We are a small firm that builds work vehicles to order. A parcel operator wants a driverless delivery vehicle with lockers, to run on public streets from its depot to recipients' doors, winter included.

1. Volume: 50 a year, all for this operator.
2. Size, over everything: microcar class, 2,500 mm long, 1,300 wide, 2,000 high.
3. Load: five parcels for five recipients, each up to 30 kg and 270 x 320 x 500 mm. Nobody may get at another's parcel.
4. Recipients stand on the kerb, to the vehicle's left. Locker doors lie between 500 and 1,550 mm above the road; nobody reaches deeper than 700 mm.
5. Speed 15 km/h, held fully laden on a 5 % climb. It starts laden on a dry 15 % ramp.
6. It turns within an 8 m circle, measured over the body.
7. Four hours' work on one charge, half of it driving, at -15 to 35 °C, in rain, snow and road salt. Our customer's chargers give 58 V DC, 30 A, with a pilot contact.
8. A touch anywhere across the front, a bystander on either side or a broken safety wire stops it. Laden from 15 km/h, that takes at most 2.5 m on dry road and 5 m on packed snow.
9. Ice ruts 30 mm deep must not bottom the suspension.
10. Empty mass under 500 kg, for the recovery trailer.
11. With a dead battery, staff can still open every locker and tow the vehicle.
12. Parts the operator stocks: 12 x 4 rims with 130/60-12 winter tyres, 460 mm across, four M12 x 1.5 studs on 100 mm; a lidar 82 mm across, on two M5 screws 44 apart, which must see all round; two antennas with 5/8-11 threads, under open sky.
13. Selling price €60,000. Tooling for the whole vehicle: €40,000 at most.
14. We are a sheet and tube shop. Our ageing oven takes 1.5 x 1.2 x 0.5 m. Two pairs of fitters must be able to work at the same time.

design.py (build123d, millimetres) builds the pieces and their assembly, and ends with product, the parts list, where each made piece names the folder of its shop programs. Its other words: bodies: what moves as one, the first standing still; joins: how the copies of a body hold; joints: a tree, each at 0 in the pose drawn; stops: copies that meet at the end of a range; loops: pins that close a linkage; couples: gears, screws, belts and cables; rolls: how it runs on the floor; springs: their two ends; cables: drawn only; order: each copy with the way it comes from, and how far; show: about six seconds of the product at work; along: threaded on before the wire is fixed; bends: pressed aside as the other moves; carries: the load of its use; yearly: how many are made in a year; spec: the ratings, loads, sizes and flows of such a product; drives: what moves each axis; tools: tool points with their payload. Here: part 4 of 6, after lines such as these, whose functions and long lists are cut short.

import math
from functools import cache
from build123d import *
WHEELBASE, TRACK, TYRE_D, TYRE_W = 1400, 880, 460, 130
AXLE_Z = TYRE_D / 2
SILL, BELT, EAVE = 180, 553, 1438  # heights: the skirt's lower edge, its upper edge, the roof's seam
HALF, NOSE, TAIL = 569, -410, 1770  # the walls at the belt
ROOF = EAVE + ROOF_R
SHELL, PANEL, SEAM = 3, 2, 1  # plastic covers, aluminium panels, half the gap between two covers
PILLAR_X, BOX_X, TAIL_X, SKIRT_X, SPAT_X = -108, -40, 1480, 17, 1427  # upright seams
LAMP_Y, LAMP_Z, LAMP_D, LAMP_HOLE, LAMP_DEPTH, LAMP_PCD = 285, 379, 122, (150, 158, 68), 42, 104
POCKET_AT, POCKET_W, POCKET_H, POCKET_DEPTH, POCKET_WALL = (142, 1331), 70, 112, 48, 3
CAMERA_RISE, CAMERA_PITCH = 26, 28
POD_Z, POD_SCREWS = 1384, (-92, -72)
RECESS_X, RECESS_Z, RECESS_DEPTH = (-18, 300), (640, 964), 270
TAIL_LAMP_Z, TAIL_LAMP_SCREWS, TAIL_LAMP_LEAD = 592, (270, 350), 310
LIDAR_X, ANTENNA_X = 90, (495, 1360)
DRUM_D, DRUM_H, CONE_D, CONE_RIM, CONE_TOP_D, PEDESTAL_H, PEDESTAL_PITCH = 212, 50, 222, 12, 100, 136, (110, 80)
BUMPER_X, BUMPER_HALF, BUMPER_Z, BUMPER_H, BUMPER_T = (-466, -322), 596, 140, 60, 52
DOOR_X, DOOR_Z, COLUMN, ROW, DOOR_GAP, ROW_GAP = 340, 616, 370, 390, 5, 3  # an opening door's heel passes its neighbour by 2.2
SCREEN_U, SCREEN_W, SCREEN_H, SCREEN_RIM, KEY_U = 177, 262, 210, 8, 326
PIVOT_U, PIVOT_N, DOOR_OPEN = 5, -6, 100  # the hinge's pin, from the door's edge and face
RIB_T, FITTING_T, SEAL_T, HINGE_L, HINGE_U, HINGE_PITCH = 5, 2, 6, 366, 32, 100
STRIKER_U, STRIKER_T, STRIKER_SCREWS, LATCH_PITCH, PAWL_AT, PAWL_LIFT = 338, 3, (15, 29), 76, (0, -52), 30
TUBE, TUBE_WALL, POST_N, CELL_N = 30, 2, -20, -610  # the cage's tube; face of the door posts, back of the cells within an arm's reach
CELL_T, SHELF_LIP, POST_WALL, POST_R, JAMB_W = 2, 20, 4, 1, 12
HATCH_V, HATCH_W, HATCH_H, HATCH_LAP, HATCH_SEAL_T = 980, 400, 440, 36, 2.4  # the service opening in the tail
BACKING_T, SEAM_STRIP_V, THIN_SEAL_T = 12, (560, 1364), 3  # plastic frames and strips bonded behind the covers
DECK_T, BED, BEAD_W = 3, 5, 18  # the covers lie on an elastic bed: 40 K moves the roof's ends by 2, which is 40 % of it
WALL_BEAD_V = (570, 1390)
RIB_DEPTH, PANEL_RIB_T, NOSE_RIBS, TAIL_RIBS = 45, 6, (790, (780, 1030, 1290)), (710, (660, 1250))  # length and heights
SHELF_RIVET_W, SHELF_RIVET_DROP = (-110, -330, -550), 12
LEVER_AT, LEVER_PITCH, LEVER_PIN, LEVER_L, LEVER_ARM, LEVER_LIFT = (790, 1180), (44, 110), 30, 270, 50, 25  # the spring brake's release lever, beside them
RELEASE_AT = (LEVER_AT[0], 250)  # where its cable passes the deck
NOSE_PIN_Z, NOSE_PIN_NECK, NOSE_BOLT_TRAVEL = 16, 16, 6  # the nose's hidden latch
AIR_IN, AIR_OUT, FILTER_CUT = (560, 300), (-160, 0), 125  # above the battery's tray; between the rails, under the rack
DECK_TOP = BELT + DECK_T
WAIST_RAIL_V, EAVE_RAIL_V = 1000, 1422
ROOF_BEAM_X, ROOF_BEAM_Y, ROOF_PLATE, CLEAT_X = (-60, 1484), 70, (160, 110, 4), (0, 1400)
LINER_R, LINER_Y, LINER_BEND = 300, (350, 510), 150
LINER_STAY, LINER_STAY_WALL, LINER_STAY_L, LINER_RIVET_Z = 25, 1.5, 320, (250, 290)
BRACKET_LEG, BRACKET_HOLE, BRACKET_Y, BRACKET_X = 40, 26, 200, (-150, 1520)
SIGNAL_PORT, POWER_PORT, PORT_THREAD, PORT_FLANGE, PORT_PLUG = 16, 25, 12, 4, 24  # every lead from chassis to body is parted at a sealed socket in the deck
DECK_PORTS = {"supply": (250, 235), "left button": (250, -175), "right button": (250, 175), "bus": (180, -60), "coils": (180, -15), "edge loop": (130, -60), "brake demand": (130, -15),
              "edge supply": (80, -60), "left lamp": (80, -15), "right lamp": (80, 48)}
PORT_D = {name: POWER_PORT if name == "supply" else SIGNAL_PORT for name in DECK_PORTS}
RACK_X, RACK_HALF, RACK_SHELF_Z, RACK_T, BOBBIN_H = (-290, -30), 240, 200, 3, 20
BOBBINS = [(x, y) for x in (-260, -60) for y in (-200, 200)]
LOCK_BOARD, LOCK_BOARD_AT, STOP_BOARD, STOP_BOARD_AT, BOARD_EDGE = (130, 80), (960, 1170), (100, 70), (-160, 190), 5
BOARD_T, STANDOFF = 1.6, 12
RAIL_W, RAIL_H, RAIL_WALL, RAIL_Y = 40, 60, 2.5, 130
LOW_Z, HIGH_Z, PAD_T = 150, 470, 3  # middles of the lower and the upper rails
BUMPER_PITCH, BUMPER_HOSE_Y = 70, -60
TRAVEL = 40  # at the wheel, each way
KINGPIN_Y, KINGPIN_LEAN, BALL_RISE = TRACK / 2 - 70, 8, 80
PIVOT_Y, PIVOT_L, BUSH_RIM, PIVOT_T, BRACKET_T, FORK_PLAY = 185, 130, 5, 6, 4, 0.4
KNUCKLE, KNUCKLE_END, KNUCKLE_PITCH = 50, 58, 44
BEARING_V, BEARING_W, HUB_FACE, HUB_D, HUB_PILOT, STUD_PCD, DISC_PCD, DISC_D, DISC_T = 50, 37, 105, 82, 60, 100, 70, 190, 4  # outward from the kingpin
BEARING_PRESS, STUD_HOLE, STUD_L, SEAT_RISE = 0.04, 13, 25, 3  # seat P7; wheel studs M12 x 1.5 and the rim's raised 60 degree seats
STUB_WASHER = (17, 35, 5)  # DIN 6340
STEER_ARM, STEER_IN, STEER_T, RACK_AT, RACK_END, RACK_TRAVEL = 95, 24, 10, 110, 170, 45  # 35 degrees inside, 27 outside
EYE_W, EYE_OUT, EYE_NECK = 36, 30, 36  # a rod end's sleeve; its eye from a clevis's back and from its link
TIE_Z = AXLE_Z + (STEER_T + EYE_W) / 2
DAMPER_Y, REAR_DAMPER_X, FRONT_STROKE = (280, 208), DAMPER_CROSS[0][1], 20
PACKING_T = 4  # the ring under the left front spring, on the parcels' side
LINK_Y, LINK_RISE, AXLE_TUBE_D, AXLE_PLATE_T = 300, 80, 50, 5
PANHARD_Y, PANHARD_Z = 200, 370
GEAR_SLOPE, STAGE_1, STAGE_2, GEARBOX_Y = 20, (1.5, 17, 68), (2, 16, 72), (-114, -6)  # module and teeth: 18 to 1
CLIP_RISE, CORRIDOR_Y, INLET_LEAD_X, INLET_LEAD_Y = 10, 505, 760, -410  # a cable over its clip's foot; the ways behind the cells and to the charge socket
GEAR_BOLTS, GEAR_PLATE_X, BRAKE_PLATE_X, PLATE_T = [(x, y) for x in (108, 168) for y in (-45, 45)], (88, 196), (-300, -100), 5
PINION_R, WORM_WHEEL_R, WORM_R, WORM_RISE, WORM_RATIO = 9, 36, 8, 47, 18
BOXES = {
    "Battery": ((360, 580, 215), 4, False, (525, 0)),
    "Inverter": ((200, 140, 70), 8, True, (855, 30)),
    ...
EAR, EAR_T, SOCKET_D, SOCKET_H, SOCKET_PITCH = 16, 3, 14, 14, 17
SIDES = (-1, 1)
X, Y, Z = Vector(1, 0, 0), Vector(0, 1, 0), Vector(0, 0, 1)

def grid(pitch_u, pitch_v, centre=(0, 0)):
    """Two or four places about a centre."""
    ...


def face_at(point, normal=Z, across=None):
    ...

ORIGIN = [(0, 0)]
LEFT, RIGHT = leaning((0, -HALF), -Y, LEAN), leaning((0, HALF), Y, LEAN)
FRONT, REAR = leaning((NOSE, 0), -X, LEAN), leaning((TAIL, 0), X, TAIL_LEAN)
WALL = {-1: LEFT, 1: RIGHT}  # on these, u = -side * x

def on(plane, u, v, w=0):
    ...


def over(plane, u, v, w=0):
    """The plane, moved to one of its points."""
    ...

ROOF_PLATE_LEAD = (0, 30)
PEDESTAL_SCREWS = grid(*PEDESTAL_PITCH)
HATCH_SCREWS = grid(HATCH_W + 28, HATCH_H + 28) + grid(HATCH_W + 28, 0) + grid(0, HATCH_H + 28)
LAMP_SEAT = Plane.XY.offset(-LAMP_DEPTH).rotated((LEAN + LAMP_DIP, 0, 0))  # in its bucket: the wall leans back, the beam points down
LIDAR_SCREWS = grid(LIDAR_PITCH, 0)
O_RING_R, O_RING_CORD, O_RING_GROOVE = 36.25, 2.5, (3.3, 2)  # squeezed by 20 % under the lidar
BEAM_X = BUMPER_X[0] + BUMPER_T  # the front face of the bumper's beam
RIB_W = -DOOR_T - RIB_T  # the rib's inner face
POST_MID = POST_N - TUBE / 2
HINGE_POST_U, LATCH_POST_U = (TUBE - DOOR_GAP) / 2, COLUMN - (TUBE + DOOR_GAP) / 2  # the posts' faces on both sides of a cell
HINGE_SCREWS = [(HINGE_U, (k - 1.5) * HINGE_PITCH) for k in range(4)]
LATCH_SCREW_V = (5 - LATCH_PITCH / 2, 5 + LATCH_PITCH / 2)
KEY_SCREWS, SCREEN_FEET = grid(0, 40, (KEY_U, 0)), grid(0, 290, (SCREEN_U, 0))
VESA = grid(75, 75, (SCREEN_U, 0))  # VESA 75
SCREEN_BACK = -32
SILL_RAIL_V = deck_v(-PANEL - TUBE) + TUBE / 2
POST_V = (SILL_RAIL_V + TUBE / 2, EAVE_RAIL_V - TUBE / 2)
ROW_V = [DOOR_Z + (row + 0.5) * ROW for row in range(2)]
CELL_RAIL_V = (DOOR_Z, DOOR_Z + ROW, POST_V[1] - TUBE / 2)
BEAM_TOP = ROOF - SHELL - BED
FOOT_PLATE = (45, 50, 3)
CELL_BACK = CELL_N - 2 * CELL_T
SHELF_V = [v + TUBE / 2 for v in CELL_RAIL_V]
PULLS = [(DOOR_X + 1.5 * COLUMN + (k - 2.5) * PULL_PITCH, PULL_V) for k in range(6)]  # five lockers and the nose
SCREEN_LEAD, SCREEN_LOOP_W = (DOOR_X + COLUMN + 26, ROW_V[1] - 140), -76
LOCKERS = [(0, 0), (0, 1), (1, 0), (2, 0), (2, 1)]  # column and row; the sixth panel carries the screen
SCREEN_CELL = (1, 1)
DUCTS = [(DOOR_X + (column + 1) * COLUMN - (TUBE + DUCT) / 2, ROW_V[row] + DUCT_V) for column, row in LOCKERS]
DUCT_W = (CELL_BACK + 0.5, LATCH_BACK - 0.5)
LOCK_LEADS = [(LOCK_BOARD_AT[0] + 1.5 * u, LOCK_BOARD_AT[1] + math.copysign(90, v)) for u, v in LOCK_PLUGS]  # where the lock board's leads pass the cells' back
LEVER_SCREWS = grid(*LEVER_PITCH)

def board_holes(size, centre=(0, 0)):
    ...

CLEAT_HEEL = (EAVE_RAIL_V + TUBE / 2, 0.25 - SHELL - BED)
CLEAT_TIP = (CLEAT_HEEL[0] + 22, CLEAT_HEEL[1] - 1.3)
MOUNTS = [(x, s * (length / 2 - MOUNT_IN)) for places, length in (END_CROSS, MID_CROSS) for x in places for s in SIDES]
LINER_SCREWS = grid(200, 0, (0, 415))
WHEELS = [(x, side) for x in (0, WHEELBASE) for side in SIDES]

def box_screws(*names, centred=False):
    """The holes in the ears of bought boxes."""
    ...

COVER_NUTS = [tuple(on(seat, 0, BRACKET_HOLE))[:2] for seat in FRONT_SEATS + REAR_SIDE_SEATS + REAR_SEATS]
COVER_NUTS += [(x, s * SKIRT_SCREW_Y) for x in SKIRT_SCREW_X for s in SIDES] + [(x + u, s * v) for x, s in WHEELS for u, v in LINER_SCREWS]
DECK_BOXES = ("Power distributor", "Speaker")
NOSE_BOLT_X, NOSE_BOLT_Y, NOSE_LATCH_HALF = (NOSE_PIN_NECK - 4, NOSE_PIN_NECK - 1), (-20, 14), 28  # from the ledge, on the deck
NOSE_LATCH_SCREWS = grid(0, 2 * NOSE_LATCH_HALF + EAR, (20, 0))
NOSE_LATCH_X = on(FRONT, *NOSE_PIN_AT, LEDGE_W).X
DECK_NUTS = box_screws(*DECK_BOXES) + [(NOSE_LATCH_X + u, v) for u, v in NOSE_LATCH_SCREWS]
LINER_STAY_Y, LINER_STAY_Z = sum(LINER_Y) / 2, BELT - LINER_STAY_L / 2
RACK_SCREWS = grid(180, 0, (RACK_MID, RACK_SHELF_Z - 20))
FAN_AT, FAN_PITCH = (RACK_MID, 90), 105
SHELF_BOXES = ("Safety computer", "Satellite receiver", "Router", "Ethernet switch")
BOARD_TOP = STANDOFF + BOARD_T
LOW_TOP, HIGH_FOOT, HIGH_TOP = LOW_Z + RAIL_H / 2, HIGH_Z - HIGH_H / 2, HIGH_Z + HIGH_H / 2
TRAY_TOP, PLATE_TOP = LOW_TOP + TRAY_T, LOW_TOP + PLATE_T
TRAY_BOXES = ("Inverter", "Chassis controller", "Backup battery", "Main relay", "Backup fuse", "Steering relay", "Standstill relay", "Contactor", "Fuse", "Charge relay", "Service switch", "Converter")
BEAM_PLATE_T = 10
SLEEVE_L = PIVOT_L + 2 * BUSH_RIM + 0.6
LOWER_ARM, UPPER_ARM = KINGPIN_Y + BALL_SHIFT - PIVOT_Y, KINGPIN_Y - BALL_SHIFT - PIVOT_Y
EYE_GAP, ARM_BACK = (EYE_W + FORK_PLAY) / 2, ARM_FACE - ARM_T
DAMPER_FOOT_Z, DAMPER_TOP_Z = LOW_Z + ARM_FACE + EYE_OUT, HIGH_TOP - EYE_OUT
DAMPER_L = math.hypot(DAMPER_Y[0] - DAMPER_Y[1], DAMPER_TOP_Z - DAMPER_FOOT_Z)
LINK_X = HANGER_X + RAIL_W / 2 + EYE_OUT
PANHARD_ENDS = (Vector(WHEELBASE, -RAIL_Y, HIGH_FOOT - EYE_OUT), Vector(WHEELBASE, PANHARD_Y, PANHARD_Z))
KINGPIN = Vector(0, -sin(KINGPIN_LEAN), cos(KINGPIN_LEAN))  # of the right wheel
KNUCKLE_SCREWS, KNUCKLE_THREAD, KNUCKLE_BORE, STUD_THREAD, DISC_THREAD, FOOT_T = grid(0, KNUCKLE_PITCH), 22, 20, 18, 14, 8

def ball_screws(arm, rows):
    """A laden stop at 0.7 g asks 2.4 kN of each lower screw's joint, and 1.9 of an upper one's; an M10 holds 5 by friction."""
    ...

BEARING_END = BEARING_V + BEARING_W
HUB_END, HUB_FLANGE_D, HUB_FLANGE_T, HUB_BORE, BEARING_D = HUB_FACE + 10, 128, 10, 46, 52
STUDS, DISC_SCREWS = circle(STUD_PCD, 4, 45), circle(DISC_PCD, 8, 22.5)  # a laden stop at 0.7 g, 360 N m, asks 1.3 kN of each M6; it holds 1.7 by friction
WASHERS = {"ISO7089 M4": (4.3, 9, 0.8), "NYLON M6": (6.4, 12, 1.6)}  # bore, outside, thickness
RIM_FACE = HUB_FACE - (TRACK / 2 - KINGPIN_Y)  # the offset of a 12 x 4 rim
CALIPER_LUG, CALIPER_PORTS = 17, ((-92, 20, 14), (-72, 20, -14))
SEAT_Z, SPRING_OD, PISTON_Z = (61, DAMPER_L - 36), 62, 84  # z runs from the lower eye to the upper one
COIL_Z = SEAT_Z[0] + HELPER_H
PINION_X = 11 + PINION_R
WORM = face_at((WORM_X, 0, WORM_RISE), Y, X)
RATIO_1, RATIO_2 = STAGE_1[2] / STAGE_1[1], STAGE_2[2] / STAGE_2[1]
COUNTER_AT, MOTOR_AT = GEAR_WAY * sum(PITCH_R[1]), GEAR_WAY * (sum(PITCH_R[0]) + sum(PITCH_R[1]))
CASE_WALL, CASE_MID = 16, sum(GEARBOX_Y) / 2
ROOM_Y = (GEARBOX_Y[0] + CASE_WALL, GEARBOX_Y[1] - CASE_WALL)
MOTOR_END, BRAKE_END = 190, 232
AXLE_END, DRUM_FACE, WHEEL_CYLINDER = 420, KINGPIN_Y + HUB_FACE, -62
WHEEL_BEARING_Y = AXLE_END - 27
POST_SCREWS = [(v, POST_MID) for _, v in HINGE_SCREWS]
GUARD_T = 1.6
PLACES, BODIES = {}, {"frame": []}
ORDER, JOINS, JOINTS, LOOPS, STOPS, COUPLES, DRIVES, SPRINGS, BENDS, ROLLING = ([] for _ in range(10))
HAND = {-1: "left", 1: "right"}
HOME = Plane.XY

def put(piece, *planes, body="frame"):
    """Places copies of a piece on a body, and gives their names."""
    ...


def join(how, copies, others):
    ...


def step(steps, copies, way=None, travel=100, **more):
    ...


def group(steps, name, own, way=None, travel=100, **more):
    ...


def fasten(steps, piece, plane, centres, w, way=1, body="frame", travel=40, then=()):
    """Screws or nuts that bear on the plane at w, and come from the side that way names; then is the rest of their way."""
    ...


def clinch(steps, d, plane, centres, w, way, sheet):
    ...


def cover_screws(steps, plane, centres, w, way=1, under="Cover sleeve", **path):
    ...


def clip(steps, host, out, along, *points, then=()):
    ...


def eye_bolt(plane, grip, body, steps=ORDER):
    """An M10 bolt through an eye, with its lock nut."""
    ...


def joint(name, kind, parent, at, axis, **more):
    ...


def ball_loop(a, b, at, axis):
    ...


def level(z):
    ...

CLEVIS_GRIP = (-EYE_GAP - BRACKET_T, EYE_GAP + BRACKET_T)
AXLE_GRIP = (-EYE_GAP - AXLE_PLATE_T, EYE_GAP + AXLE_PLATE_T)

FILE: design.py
def lay_wishbone(side, which, way, length):
    """A welded arm with its bushes and ball joint; way is the side on which its knuckle lies."""
    body, out = f"{HAND[side]} {which} wishbone", Y * side
    pivot = Vector(0, side * PIVOT_Y, AXLE_Z - way * BALL_RISE)
    flat, axis, ball, steps = face_at(pivot, Z * way, X * side * way), face_at(pivot, X, Y), pivot + out * length, []
    arm = step(steps, put(f"{which.capitalize()} wishbone", flat, body=body))
    tube = step(steps, put("Pivot tube", axis, body=body), -out)
    join("weld", arm, tube)
    if which == "lower":
        join("weld", step(steps, put("Clevis", face_at((0, side * DAMPER_Y[0], DAMPER_FOOT_Z), X, Z), body=body), Z), arm)
    for end in SIDES:
        join("press", fasten(steps, "Bush", axis, ORIGIN, end * PIVOT_L / 2, end, body), tube)
    step(steps, put("Pivot sleeve", axis), X, SLEEVE_L + 5)
    housing, rows = ("Lower ball housing", 2) if which == "lower" else ("Ball housing", 1)
    stud = put("Ball stud", face_at(ball, Vector(0, side * KINGPIN.Y, KINGPIN.Z) * way, X), body=f"{HAND[side]} knuckle")
    step(steps, put(housing, over(flat, 0, length), body=body) + stud, Z * -way, 70)
    fasten(steps, "Ball screw", flat, ball_screws(length, rows), ARM_BACK - 6, -1, body)
    joint(body, "hinge", "frame", pivot, X * side)
    return steps, ball, axis


def lay_wheel(side, x, body, tap):
    out = Y * side
    plane = face_at((x, side * TRACK / 2, AXLE_Z), out, X)
    tyre, rim = put("Tyre", plane, body=body), put("Rim", plane, body=body)
    step(tap, rim + tyre, out, 160)
    fasten(tap, "Wheel nut", plane, STUDS, RIM_FACE + SEAT_RISE, body=body)
    steps = []
    cover = step(steps, put("Wheel cover", plane, body=body))
    fingers = step(steps, put("Cover clip", plane, body=body), -out)
    join("glue", fingers, cover)
    join("clamp", fingers, rim)
    group(tap, body + " cover", steps, out)
    ROLLING.append([body, tyre[0]])

def lay_front_corner(side):
    name, out = HAND[side], Y * side
    knuckle, wheel = f"{name} knuckle", f"front {name} wheel"
    centre, kingpin = Vector(0, side * KINGPIN_Y, AXLE_Z), Vector(0, side * KINGPIN.Y, KINGPIN.Z)
    spindle, flat, back = face_at(centre, out, X), face_at(centre, Z * side, X), face_at(centre, X, Y)
    arm_steps, hub_steps, steps = [], [], []
    step(steps, put("Knuckle", face_at(centre, Z, X * side), body=knuckle))
    step(steps, put("Stub axle", spindle, body=knuckle), out)
    fasten(steps, "Stub washer", spindle, ORIGIN, -KNUCKLE / 2, -1, knuckle)  # spreads the nut's 70 kN over the knuckle: 110 MPa
    fasten(steps, "Lock nut M16", spindle, ORIGIN, -KNUCKLE / 2 - STUB_WASHER[2], -1, knuckle)
    foot = step(arm_steps, put("Arm foot", back.offset(KNUCKLE / 2), body=knuckle))
    join("weld", step(arm_steps, put("Steering arm", flat, body=knuckle), X), foot)
    group(steps, f"{name} steering arm", arm_steps, X)
    fasten(steps, "Knuckle screw", back, KNUCKLE_SCREWS, KNUCKLE / 2 + FOOT_T, body=knuckle, travel=100)
    lower, low_ball, low_axis = lay_wishbone(side, "lower", 1, LOWER_ARM)
    upper, top_ball, top_axis = lay_wishbone(side, "upper", -1, UPPER_ARM)
    group(steps, f"{name} lower arm", lower, -kingpin, 60)
    group(steps, f"{name} upper arm", upper, kingpin, 60)
    foot, top = Vector(0, side * DAMPER_Y[0], DAMPER_FOOT_Z), Vector(0, side * DAMPER_Y[1], DAMPER_TOP_Z)
    lay_damper(steps, f"front {name}", "Front", foot, top, X, f"{name} lower wishbone", FRONT_STROKE, CLEVIS_GRIP, (top - foot).normalized())
    group(ORDER, f"{name} corner", steps, out, 200)
    eye_bolt(face_at(top, X), CLEVIS_GRIP, "frame")
    for axis in (low_axis, top_axis):
        grip = (SLEEVE_L + FORK_PLAY) / 2 + PIVOT_T
        fasten(ORDER, "Pivot bolt", axis, ORIGIN, -grip, -1, travel=172)
        fasten(ORDER, "Lock nut M10", axis, ORIGIN, grip, travel=25)
    joint(knuckle, "ball", f"{name} lower wishbone", low_ball, kingpin)
    ball_loop(f"{name} upper wishbone", knuckle, top_ball, kingpin)

    hub = step(hub_steps, put("Hub", spindle, body=wheel))
    join("press", fasten(hub_steps, "Wheel stud", spindle, STUDS, HUB_FACE - HUB_FLANGE_T, -1, wheel, 60), hub)
    outer = put("Bearing outer ring", spindle.offset(BEARING_V), body=wheel)
    step(hub_steps, outer + put("Bearing inner ring", spindle.offset(BEARING_V), body=knuckle), out)
    join("press", outer, hub)  # 0.04 tight
    join("snap", step(hub_steps, put("Circlip", spindle.offset(BEARING_END), body=wheel), out), hub)
    step(hub_steps, put("Brake disc", spindle, body=wheel), -out)
    fasten(hub_steps, "Disc screw", spindle, DISC_SCREWS, BEARING_V - DISC_T, -1, wheel)
    group(ORDER, f"{name} hub", hub_steps, out)
    fasten(ORDER, "Lock nut M20", spindle, ORIGIN, BEARING_END, body=knuckle, travel=60)
    join("press", step(ORDER, put("Hub cap", spindle.offset(HUB_END), body=wheel), out), hub)
    fasten(ORDER, "Caliper dowel", back, KNUCKLE_SCREWS, -KNUCKLE / 2, -1, knuckle, 90)
    step(ORDER, put("Caliper", flat, body=knuckle), -X, 120)
    fasten(ORDER, "Caliper screw", back, KNUCKLE_SCREWS, -KNUCKLE / 2 - CALIPER_LUG, -1, knuckle, 90)
    joint(wheel, "hinge", knuckle, Vector(0, side * TRACK / 2, AXLE_Z), -Y)


def lay_damper(steps, name, kind, foot, top, bolt, carrier, stroke, grip, way_in):
    up = (top - foot).normalized()
    plane, rod_body, tube_body = face_at(foot, up, bolt), f"{name} damper", f"{name} suspension"
    packed = name == "front left"
    tube, spring = put(f"{kind} damper", plane, body=tube_body), put("Packed spring" if packed else f"{kind} spring", plane, body=tube_body)
    packing = put("Packing ring", plane, body=tube_body) if packed else []
    rod, buffer, helper = put("Damper rod", plane, body=rod_body), put("Bump stop", plane, body=rod_body), put("Helper spring", plane, body=tube_body)
    step(steps, tube + rod + buffer + spring + packing + helper + put(f"{kind} damper ball", face_at(top, bolt)) + put(f"{kind} damper ball", face_at(foot, bolt), body=carrier), way_in, 200)
    joint(rod_body, "ball", "frame", top, up)
    joint(tube_body, "slide", rod_body, foot + up * PISTON_Z, up, range=[-stroke, stroke])
    STOPS.extend({"joint": tube_body, "at": end, "between": tube + rod} for end in (-stroke, stroke))
    SPRINGS.append({"copy": spring[0], "from": [tube_body, foot + up * (COIL_Z + (PACKING_T if packed else 0))], "to": [rod_body, foot + up * SEAT_Z[1]]})
    ball_loop(tube_body, carrier, foot, bolt)
    eye_bolt(face_at(foot, bolt), grip, carrier, steps)


def lay_rod_end(steps, eye_at, toward, bolt, body, carrier, piece="Rod end"):
    """A rod end with its lock nut, screwed into the link that lies toward."""
    own = []
    step(own, put(piece, face_at(eye_at, bolt, toward), body=body) + put(f"{piece} ball", face_at(eye_at, bolt), body=carrier))
    fasten(own, "Jam nut", face_at(eye_at, toward), ORIGIN, EYE_NECK - 6, body=body)
    group(steps, f"rod end {len(PLACES['Jam nut'])}", own, -toward, 40)


def lay_steering():
    middle = Vector(RACK_AT, 0, TIE_Z)
    home, worm, steps = face_at(middle, Z, X), face_at(middle + WORM.origin, Y, X), []
    housing, motor = put("Steering housing", home), put("Steering motor", worm)
    rack, rotor = put("Steering rack", home, body="steering"), put("Steering rotor", worm, body="steering rotor")
    pinion = put("Steering pinion", over(home, PINION_X, 0), body="steering pinion")
    bellows = put("Bellows", *[face_at(middle, Y * s, X) for s in SIDES])
    ends = {s: (middle + Y * s * RACK_END, Vector(STEER_ARM, s * (KINGPIN_Y - STEER_IN), TIE_Z)) for s in SIDES}
    rods = [put("Tie rod", face_at(a, b - a, Z), body=f"{HAND[s]} tie rod")[0] for s, (a, b) in ends.items()]
    step(steps, housing + motor + rack + rotor + pinion + bellows + rods)
    joint("steering", "slide", "frame", middle, Y, range=[-RACK_TRAVEL, RACK_TRAVEL])
    joint("steering pinion", "hinge", "frame", middle + X * PINION_X, -Z)
    joint("steering rotor", "hinge", "frame", worm.origin, Y)
    STOPS.extend({"joint": "steering", "at": s * RACK_TRAVEL, "between": rack + housing} for s in SIDES)
    COUPLES.append({"follows": "steering pinion", "drive": "steering", "ratio": math.degrees(1 / PINION_R), "between": pinion + rack, "unit": True})
    COUPLES.append({"follows": "steering rotor", "drive": "steering pinion", "ratio": WORM_RATIO, "between": rotor + pinion, "unit": True})
    # 1.2 N m rated and 3 N m peak at the motor, through the worm (70 %) and the pinion
    DRIVES.append({"joint": "steering", "by": motor + rotor, "rated": 1680, "peak": 4200, "speed": 50})
    BENDS.extend([boot, rack[0]] for boot in bellows)
    for side, (inner, outer) in ends.items():
        body, knuckle, way = f"{HAND[side]} tie rod", f"{HAND[side]} knuckle", (outer - inner).normalized()
        lay_rod_end(steps, outer, -way, Z, body, knuckle, "Tie rod end")
        joint(body, "ball", "steering", inner, way)
        ball_loop(body, knuckle, outer, Z)
    group(ORDER, "steering gear", steps, path=[Z * 2, X * 130, Y * -900])
    fasten(ORDER, "Gear screw", level(LOW_TOP), GEAR_BOLTS, 0, -1)
    for side, (_, outer) in ends.items():
        eye_bolt(face_at(outer), (-EYE_W / 2 - STEER_T, EYE_W / 2), f"{HAND[side]} knuckle")


def lay_link(piece, body, start, end, bolt):
    way, steps = (end - start).normalized(), []
    step(steps, put(piece, face_at(start + way * EYE_NECK, way, bolt), body=body))
    lay_rod_end(steps, start, way, bolt, body, "frame")
    lay_rod_end(steps, end, -way, bolt, body, "rear axle")
    joint(body, "ball", "frame", start, way)
    return steps


def lay_rear_axle():
    centre, axle, steps = Vector(WHEELBASE, 0, AXLE_Z), "rear axle", []
    across = lambda offset, y=0: face_at(centre + offset + Y * y, Y, X)
    outward = {s: face_at(centre, Y * s, X) for s in SIDES}
    motor, still = across(MOTOR_AT), Vector()
    tubes = [put(f"{HAND[s].capitalize()} axle tube", outward[s], body=axle)[0] for s in SIDES]
    shafts = [put(f"{HAND[s].capitalize()} shaft", outward[s], body=f"rear {HAND[s]} wheel")[0] for s in SIDES]
    stator, rotor = put("Motor stator", motor, body=axle), put("Motor rotor", motor, body="motor rotor")
    pinion, counter = put("Input pinion", motor, body="motor rotor"), put("Countershaft", across(COUNTER_AT), body="countershaft")
    cage = put("Differential", across(still), body="differential")
    unit = shafts + stator + rotor + pinion + counter + cage + put("Gear case", face_at(centre, Z, X), body=axle)
    for piece in ("Motor housing", "Parking brake", "Motor encoder"):
        unit += put(piece, motor, body=axle)
    seats = (ROOM_Y[0] - 12, ROOM_Y[1])
    unit += put("Gear bearing", *[across(at, y) for at in (COUNTER_AT, MOTOR_AT) for y in seats], across(MOTOR_AT, GEARBOX_Y[1] + 2), across(MOTOR_AT, MOTOR_END - 14), body=axle)
    unit += put("Cage bearing", *[across(still, y) for y in seats], body=axle)
    for side, plane in outward.items():
        unit += put("Axle bearing", plane.offset(WHEEL_BEARING_Y), body=axle) + put("Axle seal", plane.offset(AXLE_END - 10), body=axle)
        unit += put("Brake shoes", plane, body=axle) + put("Brake drum", plane, body=f"rear {HAND[side]} wheel")
    for side, tube in zip(SIDES, tubes):  # the axle's maker welds the plates to the bare tubes in a jig, and then bores, paints and builds them up
        own = []
        step(own, [tube])
        plates = put("Axle plate", *[face_at(centre + Y * (side * LINK_Y + y), -Y, X) for y in (-EYE_GAP, EYE_GAP + AXLE_PLATE_T)], body=axle)
        join("weld", step(own, plates, X, 60), [tube])
        if side > 0:
            lugs = put("Rod lug", *[face_at(centre + Vector(x, PANHARD_Y, 0), X, Y) for x in (EYE_GAP, -EYE_GAP - AXLE_PLATE_T)], body=axle)
            join("weld", step(own, lugs, Z), [tube])
        steps.append({"group": f"{HAND[side]} axle tube", "steps": own})
    step(steps, unit + [f"@{HAND[side]} axle tube" for side in SIDES])
    group(ORDER, "transaxle", steps, -Z, 400)

    for side in SIDES:
        for rise, which in ((1, "upper"), (-1, "lower")):
            body, end = f"{HAND[side]} {which} link", centre + Vector(0, side * LINK_Y, rise * LINK_RISE)
            start = Vector(LINK_X, end.Y, end.Z)
            group(ORDER, body, lay_link("Trailing link", body, start, end, Y), Z * rise, 60)
            eye_bolt(face_at(start, Y * side), CLEVIS_GRIP, "frame")
            eye_bolt(face_at(end, Y * side), AXLE_GRIP, axle)
            if (side, rise) == (-1, -1):
                joint(axle, "ball", body, end, Y)
            else:
                ball_loop(body, axle, end, Y)
    group(ORDER, "lateral rod", lay_link("Lateral rod", "lateral rod", *PANHARD_ENDS, X), path=[Z * -34, Y * -60, X * 145, Z * -450])
    eye_bolt(face_at(PANHARD_ENDS[0], X), CLEVIS_GRIP, "frame")
    eye_bolt(face_at(PANHARD_ENDS[1], X), AXLE_GRIP, axle)
    ball_loop("lateral rod", axle, PANHARD_ENDS[1], X)
    for side in SIDES:
        top = Vector(REAR_DAMPER_X, side * LINK_Y, DAMPER_TOP_Z)
        lay_damper(ORDER, f"rear {HAND[side]}", "Rear", top - Z * DAMPER_L, top, Y * side, axle, TRAVEL, AXLE_GRIP, X)
        eye_bolt(face_at(top, Y * side), CLEVIS_GRIP, "frame")
    joint("differential", "hinge", axle, centre + Y * CASE_MID, -Y)
    # 8 N m rated and 20 N m peak at the motor, 18 to 1 at 94 %; 15 km/h; the differential shares it between the wheels
    DRIVES.append({"joint": "differential", "by": stator + rotor, "rated": 135, "peak": 338, "speed": 1040, "brake": True})
    gears = [(f"rear {HAND[s]} wheel", Y * s * TRACK / 2, "differential", 1, [shaft] + cage) for s, shaft in zip(SIDES, shafts)]
    gears += [("countershaft", COUNTER_AT + Y * CASE_MID, "differential", -RATIO_2, counter + cage), ("motor rotor", MOTOR_AT + Y * CASE_MID, "countershaft", -RATIO_1, pinion + counter)]
    for body, offset, drive, ratio, between in gears:
        joint(body, "hinge", axle, centre + offset, -Y)
        COUPLES.append({"follows": body, "drive": drive, "ratio": ratio, "between": between, "unit": True})


BOX_LEVEL = {}


def lay_box(steps, name, z, screw="Box screw", **way_in):
    """A bought box, screwed down by its ears."""
    BOX_LEVEL[name] = z
    step(steps, put(name, over(HOME, *BOXES[name][3], z)), **way_in)
    fasten(steps, screw, level(z), box_screws(name), EAR_T, travel=24)


def lay_chassis_electrics():
    for name in ("Brake unit", "Edge relay"):
        lay_box(ORDER, name, PLATE_TOP, path=[Z * 3, Y * -600] if name == "Edge relay" else [Z * 3, Y * 600])
    for name in TRAY_BOXES:
        lay_box(ORDER, name, TRAY_TOP, "Tray screw", way=Z, travel=120)
    fasten(ORDER, "Lock nut M5", level(LOW_TOP), box_screws(*TRAY_BOXES), 0, -1)
    lay_box(ORDER, "Battery", TRAY_TOP, "Battery screw", path=[Z * 12, Y * -900])  # with the left skirt off, it is drawn out by its handles, up the stay and onto a lift table
    fasten(ORDER, "Lock nut M8", level(LOW_TOP), box_screws("Battery"), 0, -1)


def lay_bumper():
    steps = []
    beam = step(steps, put("Bumper beam", face_at((BEAM_X + RAIL_W / 2, 0, BUMPER_Z), Y, X)))
    plates = [face_at((BEAM_X + RAIL_W, s * RAIL_Y, LOW_Z), X, Y) for s in SIDES]
    join("weld", step(steps, put("Beam plate", *plates), X), beam)
    join("press", step(steps, put("Hose bush", face_at((BEAM_X + RAIL_W, BUMPER_HOSE_Y, BUMPER_Z), X)), X), beam)
    join("glue", step(steps, put("Safety edge", level(BUMPER_Z)), -X), beam)
    join("glue", step(steps, put("Bumper", level(BUMPER_Z)), -X, 160), beam)
    group(ORDER, "bumper", steps, -X, 200)
    for plate in plates:
        fasten(ORDER, "Bumper screw", plate, grid(BUMPER_PITCH, 0), BEAM_PLATE_T + PLATE_T, travel=20, then=[Z * -140])


def cut_plane(x):
    """Across the body at x: (v, w) of the left wall."""
    return face_at(on(LEFT, x, 0), X, LEFT.y_dir)


def lay_board(steps, piece, size, plane, sheet):
    """A circuit board on four standoffs; plane is the far face of the sheet that holds them."""
    join("press", step(steps, put("Standoff", *[over(plane, u, v) for u, v in board_holes(size)]), -plane.z_dir, 15), sheet)
    step(steps, put(piece, plane.offset(STANDOFF)), plane.z_dir, 60)
    fasten(steps, "Board screw", plane, board_holes(size), BOARD_TOP)


LOCK_PLANE, LEVER_PLANE = over(LEFT, *LOCK_BOARD_AT, CELL_BACK - CELL_T), over(LEFT, *LEVER_AT, CELL_BACK)
NOSE_LATCH = over(HOME, NOSE_LATCH_X, 0, DECK_TOP)
RACK_FLOOR = DECK_TOP + BOBBIN_H
STOP_PLANE = over(HOME, *STOP_BOARD_AT, RACK_FLOOR + RACK_SHELF_Z - RACK_T)


def lay_cage(steps):
    """The aluminium weldment: deck, hoops, rails, door posts and stitch-welded walls. It is used as welded, and sees no oven."""
    up, out, held = LEFT.y_dir, LEFT.z_dir, {}
    deck = held["deck"] = step(steps, put("Deck", level(BELT)))
    clinch(steps, 6, level(BELT), COVER_NUTS, DECK_T, 1, deck)
    clinch(steps, 5, level(BELT), DECK_NUTS, 0, -1, deck)
    join("weld", step(steps, put("Mount block", *[over(HOME, x, y, DECK_TOP) for x, y in MOUNTS]), Z), deck)
    spare, plate_y = (FOOT_PLATE[0] - TUBE) / 2, HALF - SHELL - 1 - FOOT_PLATE[1] / 2
    hoops = held["hoops"] = []
    for x, outward in ((BOX_X, -1), (TAIL_X, 1)):
        feet = step(steps, put("Foot plate", *[over(HOME, x + outward * spare, side * plate_y, DECK_TOP) for side in SIDES]), Z)
        join("weld", feet, deck)
        hoops += step(steps, put("Hoop", over(HOME, x, 0)), Z)
        join("weld", feet, hoops[-1:])

    def rail(side, v):
        wall = WALL[side]
        made = step(steps, put("Cage rail", face_at(on(wall, -side * (BOX_X + TAIL_X) / 2, v, -PANEL - TUBE / 2), wall.x_dir, -wall.y_dir)), wall.z_dir)
        join("weld", made, hoops)
        held[side, v] = made
        return made

    sill = rail(-1, SILL_RAIL_V)
    posts = held["posts"] = step(steps, put("Door post", *[face_at(on(LEFT, DOOR_X + k * COLUMN, sum(POST_V) / 2, POST_MID), up, X) for k in range(4)]), Z)
    join("weld", posts, sill)
    join("weld", rail(-1, EAVE_RAIL_V), posts)
    held["jamb"] = step(steps, put("Jamb", face_at(on(LEFT, DOOR_X - (TUBE - JAMB_W) / 2, sum(POST_V) / 2, (POST_N - PANEL) / 2), up, X)), out)
    join("weld", held["jamb"], posts[:1])
    wall = held["bulkhead"] = step(steps, put("Bulkhead", cut_plane(DOOR_X - TUBE / 2)), up, 900)
    join("weld", wall, posts[:1] + deck)
    walls = held["walls"] = list(wall)
    for k in range(3):
        x = DOOR_X + k * COLUMN
        held["rails", k] = step(steps, put("Cell rail", *[face_at(on(LEFT, x + COLUMN / 2, v, POST_MID), X, -up) for v in CELL_RAIL_V]), -out)
        join("weld", held["rails", k], posts[k:k + 2])
        wall = step(steps, put("Partition", cut_plane(x + COLUMN - TUBE / 2)), up, 900)
        join("weld", wall, [posts[k + 1]] + deck)
        walls += wall
    join("weld", sill + rail(1, SILL_RAIL_V), deck)
    rail(1, WAIST_RAIL_V), rail(1, EAVE_RAIL_V)
    beams = held["beams"] = step(steps, put("Roof beam", *[face_at((sum(ROOF_BEAM_X) / 2, s * ROOF_BEAM_Y, BEAM_TOP - TUBE / 2), X, Y) for s in SIDES]), Z)
    join("weld", beams, hoops)
    held["cleats"] = []
    for side in SIDES:
        held["cleats"] += step(steps, put("Roof cleat", over(WALL[side], -side * sum(CLEAT_X) / 2, 0)), Z)
        join("weld", held["cleats"][-1:], held[side, EAVE_RAIL_V])
    stays = [face_at((x + way * (LINER_R + LINER_STAY / 2), side * LINER_STAY_Y, LINER_STAY_Z), Z, X * -way) for x, side in WHEELS for way in SIDES]
    join("weld", step(steps, put("Liner stay", *stays), -Z), deck)
    return held


def lay_shelves(steps, walls):
    """After the last weld, the shelves come in over the right eave rail and down between their walls, the lowest first."""
    for v in SHELF_V:
        row = put("Shelf", *[over(LEFT, DOOR_X + k * COLUMN - TUBE / 2 + CELL_T, v) for k in range(3)])
        step(steps, row, path=[LEFT.y_dir * (EAVE + 90 - v), Y * 1300])
        for k, shelf in enumerate(row):
            join("glue", [shelf], walls[k:k + 2])
        for k in range(4):  # one rivet takes a wall and the lips on both its sides
            rivets = [(v - SHELF_RIVET_DROP, w) for w in SHELF_RIVET_W]
            fasten(steps, "Shelf rivet" if k in (1, 2) else "End rivet", cut_plane(DOOR_X + k * COLUMN - TUBE / 2), rivets, CELL_T * (2 if k < 3 else 1), travel=10)


def door_plane(column, row):
    return over(LEFT, DOOR_X + column * COLUMN + DOOR_GAP / 2, ROW_V[row])


def lay_door(steps, held, cell):
    plane, own, locker = door_plane(*cell), [], cell in LOCKERS
    out, edge = plane.z_dir, face_at(plane.origin, X, plane.y_dir)
    behind = [out * -1300]  # the cells are still open at the back; in service these screws are reached through the open door
    body = f"door {LOCKERS.index(cell) + 1}" if locker else "screen door"
    join("glue", step(steps, put("Door seal", plane), out), [held["posts"][cell[0] + 1]])
    door = step(own, put("Door" if locker else "Screen door", plane, body=body))
    join("glue", step(own, put("Door rib" if locker else "Screen rib", plane, body=body), -out), door)
    leaf = put("Hinge frame leaf", plane)
    wing = put("Hinge door leaf", plane, body=body)
    step(own, leaf + wing, -out)
    join("glue", step(own, put("Hinge seal", plane), path=[X * 40, out * -60]), leaf)
    fasten(own, "Door screw", plane, HINGE_SCREWS, RIB_W - FITTING_T, -1, body)
    if locker:
        striker = step(own, put("Striker", plane, body=body), -out)
        for piece, w in (("Striker washer", 0), ("Post screw", WASHERS["ISO7089 M4"][2])):
            fasten(own, piece, plane, [(STRIKER_U, v) for v in STRIKER_SCREWS], RIB_W - STRIKER_T - w, -1, body)
        pawl_body = body.replace("door", "latch")
        case, pawl = put("Latch case", plane), put("Latch pawl", plane, body=pawl_body)
        step(steps, case + pawl, out, 150)
        fasten(steps, "Post screw", edge, [(v, POST_MID) for v in LATCH_SCREW_V], LATCH_POST_U - 2, -1, travel=40, then=behind)
        joint(pawl_body, "hinge", "frame", on(plane, STRIKER_U, *PAWL_AT), -X, range=[0, PAWL_LIFT])
        # a pulse starts one turn of the cam, which lifts the pawl and lets its spring drop it again; 140 N on the striker asks 0.53 N m greased and 1.07 dry
        # 3 mN m rated and 8 peak at the motor, 500 to 1 at 60 %
        DRIVES.append({"joint": pawl_body, "by": case + pawl, "rated": 0.9, "peak": 2.4, "speed": 120})
        group(steps, body, own, out, 150, aside={pawl[0]: plane.y_dir * 8})
        catch, after = pawl + striker, {pawl_body: PAWL_LIFT}
    else:
        keeper = step(steps, put("Cam keeper", plane), out, 150)
        fasten(steps, "Post screw", edge, [(v, POST_MID) for v in LATCH_SCREW_V], LATCH_POST_U - FITTING_T, -1, travel=40, then=behind)
        step(own, put("Screen bracket", plane, body=body), -out)
        fasten(own, "Door screw", plane, SCREEN_FEET, RIB_W - FITTING_T, -1, body)
        step(own, put("Screen", plane, body=body) + put("Screen glass", plane, body=body), out)
        fasten(own, "Door screw", plane, VESA, SCREEN_BACK - FITTING_T, -1, body)
        group(steps, body, own, out, 150)
    fasten(steps, "Post screw", edge, POST_SCREWS, HINGE_POST_U + 2, travel=20, then=behind)
    if not locker:
        barrel, cam = put("Key barrel", plane, body=body), put("Key cam", plane, body="key")
        step(steps, barrel + cam, path=[out * -10, X * -14, out * -100, X * -30, *behind])
        fasten(steps, "Door screw", plane, KEY_SCREWS, RIB_W - FITTING_T, -1, body, 1300)
        joint("key", "hinge", body, on(plane, KEY_U, 0), out, holds_by=barrel + cam, range=[0, 90])
        catch, after = cam + keeper, {"key": 90}
    joint(body, "hinge", "frame", on(plane, PIVOT_U, 0, PIVOT_N), -plane.y_dir, range=[0, DOOR_OPEN], after=after, holds_by=catch)
    STOPS.append({"joint": body, "at": DOOR_OPEN, "between": wing + leaf})


CAMERAS = {}


def lay_camera(steps, name, plane, floor, centre):
    seat = CAMERAS[name] = over(plane, *centre, floor)
    step(steps, put("Camera", seat) + put("Camera lens", seat), plane.z_dir)
    fasten(steps, "Camera screw", seat, grid(CAMERA_PITCH, 0), -POCKET_WALL, -1)


def lay_pocket(steps, name, plane, panel):
    join("glue", step(steps, put("Camera pocket", plane), -plane.z_dir), panel)
    lay_camera(steps, name, plane, -POCKET_DEPTH, (0, CAMERA_RISE))


def strip_plane(side, v):
    """On a side wall at the height v, with u along x on both sides."""
    return face_at(on(WALL[side], 0, v), WALL[side].z_dir, X)


def lay_ribs(steps, piece, wall, heights, cover):
    join("glue", step(steps, put(piece, *[face_at(on(wall, 0, v, -SHELL), wall.y_dir, wall.x_dir) for v in heights]), -wall.z_dir), cover)


def lay_beads(steps, held):
    """The elastic beds of the tail, the pillars and the roof."""
    for x, hoop in zip((BOX_X - 3, TAIL_X + 3), held["hoops"]):
        for side in SIDES:
            wall = WALL[side]
            held[x > 0, side, "bead"] = step(steps, put("Wall bead", face_at(on(wall, -side * x, sum(WALL_BEAD_V) / 2, -SHELL - BED), wall.z_dir, wall.y_dir)), wall.z_dir)
            join("glue", held[x > 0, side, "bead"], [hoop])
    middle, held["beads"] = sum(CLEAT_X) / 2, []
    for side, beam, cleat in zip(SIDES, held["beams"], held["cleats"]):
        heel, tip = (on(WALL[side], -side * middle, *p) for p in (CLEAT_HEEL, CLEAT_TIP))
        up = (tip - heel).normalized()
        for seat, plane in ((beam, over(HOME, middle, side * ROOF_BEAM_Y, BEAM_TOP)), (cleat, face_at(tip - up * BEAD_W / 2, WALL[side].x_dir.cross(up), X))):
            held["beads"] += step(steps, put("Roof bead", plane), plane.z_dir)
            join("glue", held["beads"][-1:], [seat])


def lay_skin(steps, held):
    lay_beads(steps, held)
    own, out = [], LEFT.z_dir
    panel = step(own, put("Side panel", LEFT))
    recess = step(own, put("Recess", LEFT), -out)
    cheeks = step(own, put("Recess cheek", cut_plane(RECESS_X[0] - PANEL), cut_plane(RECESS_X[1])), -out)
    join("weld", recess + cheeks, panel)
    join("weld", cheeks, recess)
    lay_pocket(own, "left", over(LEFT, *POCKET_AT, -PANEL), panel)
    group(steps, "left wall", own, out, 320)
    join("glue", panel, held[-1, SILL_RAIL_V] + held[-1, EAVE_RAIL_V] + held["jamb"])
    join("glue", step(steps, put("Header", LEFT) + put("Lintel", LEFT), out), held[-1, EAVE_RAIL_V])
    own = []
    panel = step(own, put("Right wall", RIGHT))
    lay_pocket(own, "right", over(RIGHT, -POCKET_AT[0], POCKET_AT[1], -PANEL), panel)
    group(steps, "right wall", own, RIGHT.z_dir)
    join("glue", panel, [held[1, v][0] for v in (SILL_RAIL_V, WAIST_RAIL_V, EAVE_RAIL_V)])

    own = []
    tail = step(own, put("Tail", HOME))
    lay_pocket(own, "rear", over(REAR, 0, POCKET_AT[1], -SHELL), tail)
    opening, backing = over(REAR, 0, HATCH_V), []
    frame = step(backing, put("Hatch frame", opening))
    join("press", fasten(backing, "Hatch insert", opening, HATCH_SCREWS, -SHELL), frame)
    group(own, "hatch frame", backing, -REAR.z_dir)
    join("glue", frame, tail)
    strip = step(own, put("Tail strip", HOME), -X, 330)
    join("glue", strip, tail)
    for side in SIDES:
        step(own, put(f"Tail lamp {HAND[side]}", REAR), REAR.z_dir, 150)
        fasten(own, "Sensor screw", REAR, [(side * y, TAIL_LAMP_Z) for y in TAIL_LAMP_SCREWS], -SHELL, -1)
    lay_ribs(own, "Tail rib", REAR, TAIL_RIBS[1], tail)
    group(steps, "tail", own, X, 330)
    join("glue", tail, held[True, -1, "bead"] + held[True, 1, "bead"])
    for side, plane in ((-1, LEFT), (1, face_at(on(RIGHT, 0, 0, -SHELL), -RIGHT.z_dir, X))):
        own, pod = [], strip_plane(side, POD_Z)
        pillar = step(own, put("Pillar", plane))
        join("glue", pillar, held[False, side, "bead"])
        join("glue", step(own, put("Seam strip", strip_plane(side, sum(SEAM_STRIP_V) / 2)), -pod.z_dir), pillar)
        join("glue", step(own, put("Nose seal", strip_plane(side, (BELT + SEAM + EAVE) / 2)), pod.z_dir), pillar)
        step(own, put("Pod", pod), pod.z_dir)
        fasten(own, "Sensor screw", pod, [(x, 0) for x in POD_SCREWS], -SHELL, -1)
        group(steps, f"{HAND[side]} pillar", own, pod.z_dir)

    own = []
    roof = step(own, put("Roof", HOME))
    plates = step(own, put("Roof plate", *[over(HOME, x, 0, ROOF - SHELL) for x in (LIDAR_X, *ANTENNA_X)]), -Z, 250)
    join("glue", plates, roof)
    group(steps, "roof", own, Z, 250)
    join("glue", roof, held["beads"] + strip)
    top, own = over(HOME, LIDAR_X, 0, ROOF), []
    join("glue", step(steps, put("Pedestal drum", top), Z), roof)  # the drum and the antennas are bedded on sealant
    step(own, put("Pedestal cone", top))
    seat = top.offset(PEDESTAL_H)
    step(own, put("Lidar seal", seat.offset(O_RING_CORD / 2 - O_RING_GROOVE[1])), Z)
    case, rotor = put("Lidar", seat), put("Lidar rotor", seat, body="lidar")
    step(own, case + rotor + put("Lidar window", seat), Z)
    fasten(own, "Lamp screw", seat, LIDAR_SCREWS, -5, -1, travel=150)
    group(steps, "lidar mast", own, Z)
    under = -SHELL - ROOF_PLATE[2]
    fasten(steps, "Pedestal screw", top, PEDESTAL_SCREWS, under, -1, travel=120, then=[X * -700])
    joint("lidar", "hinge", "frame", seat.origin + Z * 48, Z)
    DRIVES.append({"joint": "lidar", "by": case + rotor, "rated": 0.01, "peak": 0.03, "speed": 3600})
    for x in ANTENNA_X:
        seat = over(HOME, x, 0, ROOF)
        join("glue", step(steps, put("Antenna base", seat) + put("Antenna dome", seat), Z)[:1], roof)
        fasten(steps, "Antenna bolt", seat, ORIGIN, under, -1, travel=120, then=[X * -(x + 600)])
    for x, plate in zip((LIDAR_X, *ANTENNA_X), plates):
        bush = face_at((x + ROOF_PLATE_LEAD[0], ROOF_PLATE_LEAD[1], ROOF + under), -Z)
        join("press", step(steps, put("Roof bush", bush), path=[Z * -120, X * -(x + 600)]), [plate])
    own = []
    cap = step(own, put("Nose cap", HOME))
    join("glue", step(own, put("Eave strip", HOME), -Z), cap)
    group(steps, "nose cap", own, Z, 250)
    join("glue", cap, roof)


FAN_PLANE = face_at((FAN_AT[0], RACK_HALF - RACK_T, RACK_FLOOR + FAN_AT[1]), -Y, X)


def lay_rack(steps):
    own, floor = [], level(RACK_FLOOR)
    clinch(own, 5, floor, box_screws("Driving computer"), 0, -1, step(own, put("Rack", floor)))
    lay_box(own, "Driving computer", RACK_FLOOR + RACK_T, way=Z, travel=260)
    step(own, put("Fan", FAN_PLANE), Z, 260)
    fasten(own, "Fan screw", FAN_PLANE, grid(FAN_PITCH, FAN_PITCH), -RACK_T, -1)
    step(own, put("Fan guard", FAN_PLANE.offset(25)), Z, 260)
    fasten(own, "Fan screw", FAN_PLANE, grid(FAN_PITCH, FAN_PITCH), 25 + GUARD_T)
    step(own, put("Bobbin", *[over(HOME, x, y, DECK_TOP) for x, y in BOBBINS]), -Z)
    fasten(own, "Lock nut M6", floor, BOBBINS, RACK_T, travel=20)
    upper, flank = [], face_at((0, 0, RACK_FLOOR), -Y, X)
    shelf = step(upper, put("Rack shelf", floor))
    clinch(upper, 5, floor, box_screws(*SHELF_BOXES), RACK_SHELF_Z - RACK_T, -1, shelf)
    for side in SIDES:
        clinch(upper, 5, flank, RACK_SCREWS, side * (RACK_HALF - 2 * RACK_T), -side, shelf)
    lay_board(upper, "Stop board", STOP_BOARD, STOP_PLANE, shelf)
    for name in SHELF_BOXES:
        lay_box(upper, name, RACK_FLOOR + RACK_SHELF_Z, way=Z)
    group(own, "rack shelf", upper, Z)
    for side in SIDES:
        fasten(own, "Box screw", flank, RACK_SCREWS, side * RACK_HALF, side)
    group(steps, "rack", own, path=[Z * 30, X * -450])
    fasten(steps, "Lock nut M6", level(BELT), BOBBINS, 0, -1)

def lay_body():
    steps = []
    held = lay_cage(steps)
    lay_shelves(steps, held["walls"])
    for piece, d in (("Signal socket", SIGNAL_PORT), ("Power socket", POWER_PORT)):
        ports = [at for name, at in DECK_PORTS.items() if PORT_D[name] == d]
        step(steps, put(piece, *[over(HOME, *at, BELT) for at in ports]), -Z)
        fasten(steps, f"{piece} nut", level(DECK_TOP), ports, 0)
    clip(steps, held["deck"], Z, X, *[(x, CORRIDOR_Y, DECK_TOP) for x in range(400, 1301, 300)])
    clip(steps, held["deck"], -Z, X, (560, INLET_LEAD_Y, BELT))
    clip(steps, held["deck"], -Z, Y, (INLET_LEAD_X, INLET_LEAD_Y + 50, BELT))
    for name in DECK_BOXES:
        lay_box(steps, name, DECK_TOP, way=Z)
    lay_rack(steps)
    latch = step(steps, put("Nose latch", NOSE_LATCH) + put("Nose bolt", NOSE_LATCH, body="nose bolt"), Z)
    fasten(steps, "Box screw", NOSE_LATCH, NOSE_LATCH_SCREWS, EAR_T)
    joint("nose bolt", "slide", "frame", on(NOSE_LATCH, sum(NOSE_BOLT_X) / 2, 0, NOSE_PIN_Z), Y, range=[0, NOSE_BOLT_TRAVEL], holds_by=latch)  # sprung shut
    STOPS.extend({"joint": "nose bolt", "at": end, "between": latch} for end in (0, NOSE_BOLT_TRAVEL))
    for cell in LOCKERS + [SCREEN_CELL]:
        lay_door(steps, held, cell)
    for (column, _), at in zip(LOCKERS, DUCTS):
        duct = step(steps, put("Latch duct", over(LEFT, *at, sum(DUCT_W) / 2)), -LEFT.z_dir, 1300)
        join("glue", duct, [held["walls"][column + 1]])
    own = []
    back = step(own, put("Cell back", LEFT))
    clinch(own, 5, LEVER_PLANE, LEVER_SCREWS, -CELL_T, -1, back)
    lay_board(own, "Lock board", LOCK_BOARD, LOCK_PLANE, back)  # in the screen's cell, behind the key lock
    join("snap", fasten(own, "Wire bush", LEFT, [SCREEN_LEAD] + DUCTS + LOCK_LEADS, CELL_BACK - CELL_T, -1), back)
    lever = step(own, put("Lever case", LEVER_PLANE) + put("Release lever", LEVER_PLANE, body="brake release"), LEFT.z_dir)
    fasten(own, "Box screw", LEVER_PLANE, LEVER_SCREWS, EAR_T)
    joint("brake release", "hinge", "frame", on(LEVER_PLANE, 0, 0, LEVER_PIN), -X, range=[0, LEVER_LIFT], holds_by=lever)
    fasten(own, "Release pull", LEFT, PULLS, CELL_BACK)
    fasten(own, "Pull nut", LEFT, PULLS, CELL_BACK - CELL_T, -1)
    group(steps, "cell back", own, path=[Y * 320, Y * 60 + Z * 20, LEFT.y_dir * 1200])
    join("glue", back, held["walls"])
    join("snap", step(steps, put("Deck bush", over(HOME, *RELEASE_AT, DECK_TOP)), Z), held["deck"])
    for piece, at in (("Filter fan", AIR_IN), ("Exit filter", AIR_OUT)):
        plane = over(HOME, *at, BELT)
        join("snap", step(steps, put(piece, plane) + put(f"{piece} mat", plane), -Z)[:1], held["deck"])
    lay_skin(steps, held)
    for x, side in WHEELS:
        plane = face_at((x, 0, 0), Z, X * side)
        step(steps, put("Liner", plane), -Z)
        cover_screws(steps, plane, LINER_SCREWS, BELT - SHELL, -1)
        for way in SIDES:
            fasten(steps, "Liner rivet", Plane.YZ.offset(x), [(side * LINER_STAY_Y, z) for z in LINER_RIVET_Z], way * (LINER_R - SHELL), -way, travel=10)
    group(ORDER, "body", steps, Z, 420)
    fasten(ORDER, "Body bolt", level(BELT - PAD_T - RAIL_WALL), MOUNTS, 0, -1, travel=70)


def lay_lower_cover(name, own, cover, seats, way):
    for piece, planes in seats.items():
        for plane in planes:
            join("glue", step(own, put(piece, plane), plane.y_dir), cover)
    group(ORDER, name, own, way, 480)
    for plane in sum(seats.values(), []):
        cover_screws(ORDER, plane, [(0, BRACKET_HOLE)], -CELL_T, -1, "Cover washer", travel=560)


def lamp_seat(side):
    return Plane(over(FRONT, side * LAMP_Y, LAMP_Z).location * LAMP_SEAT.location)
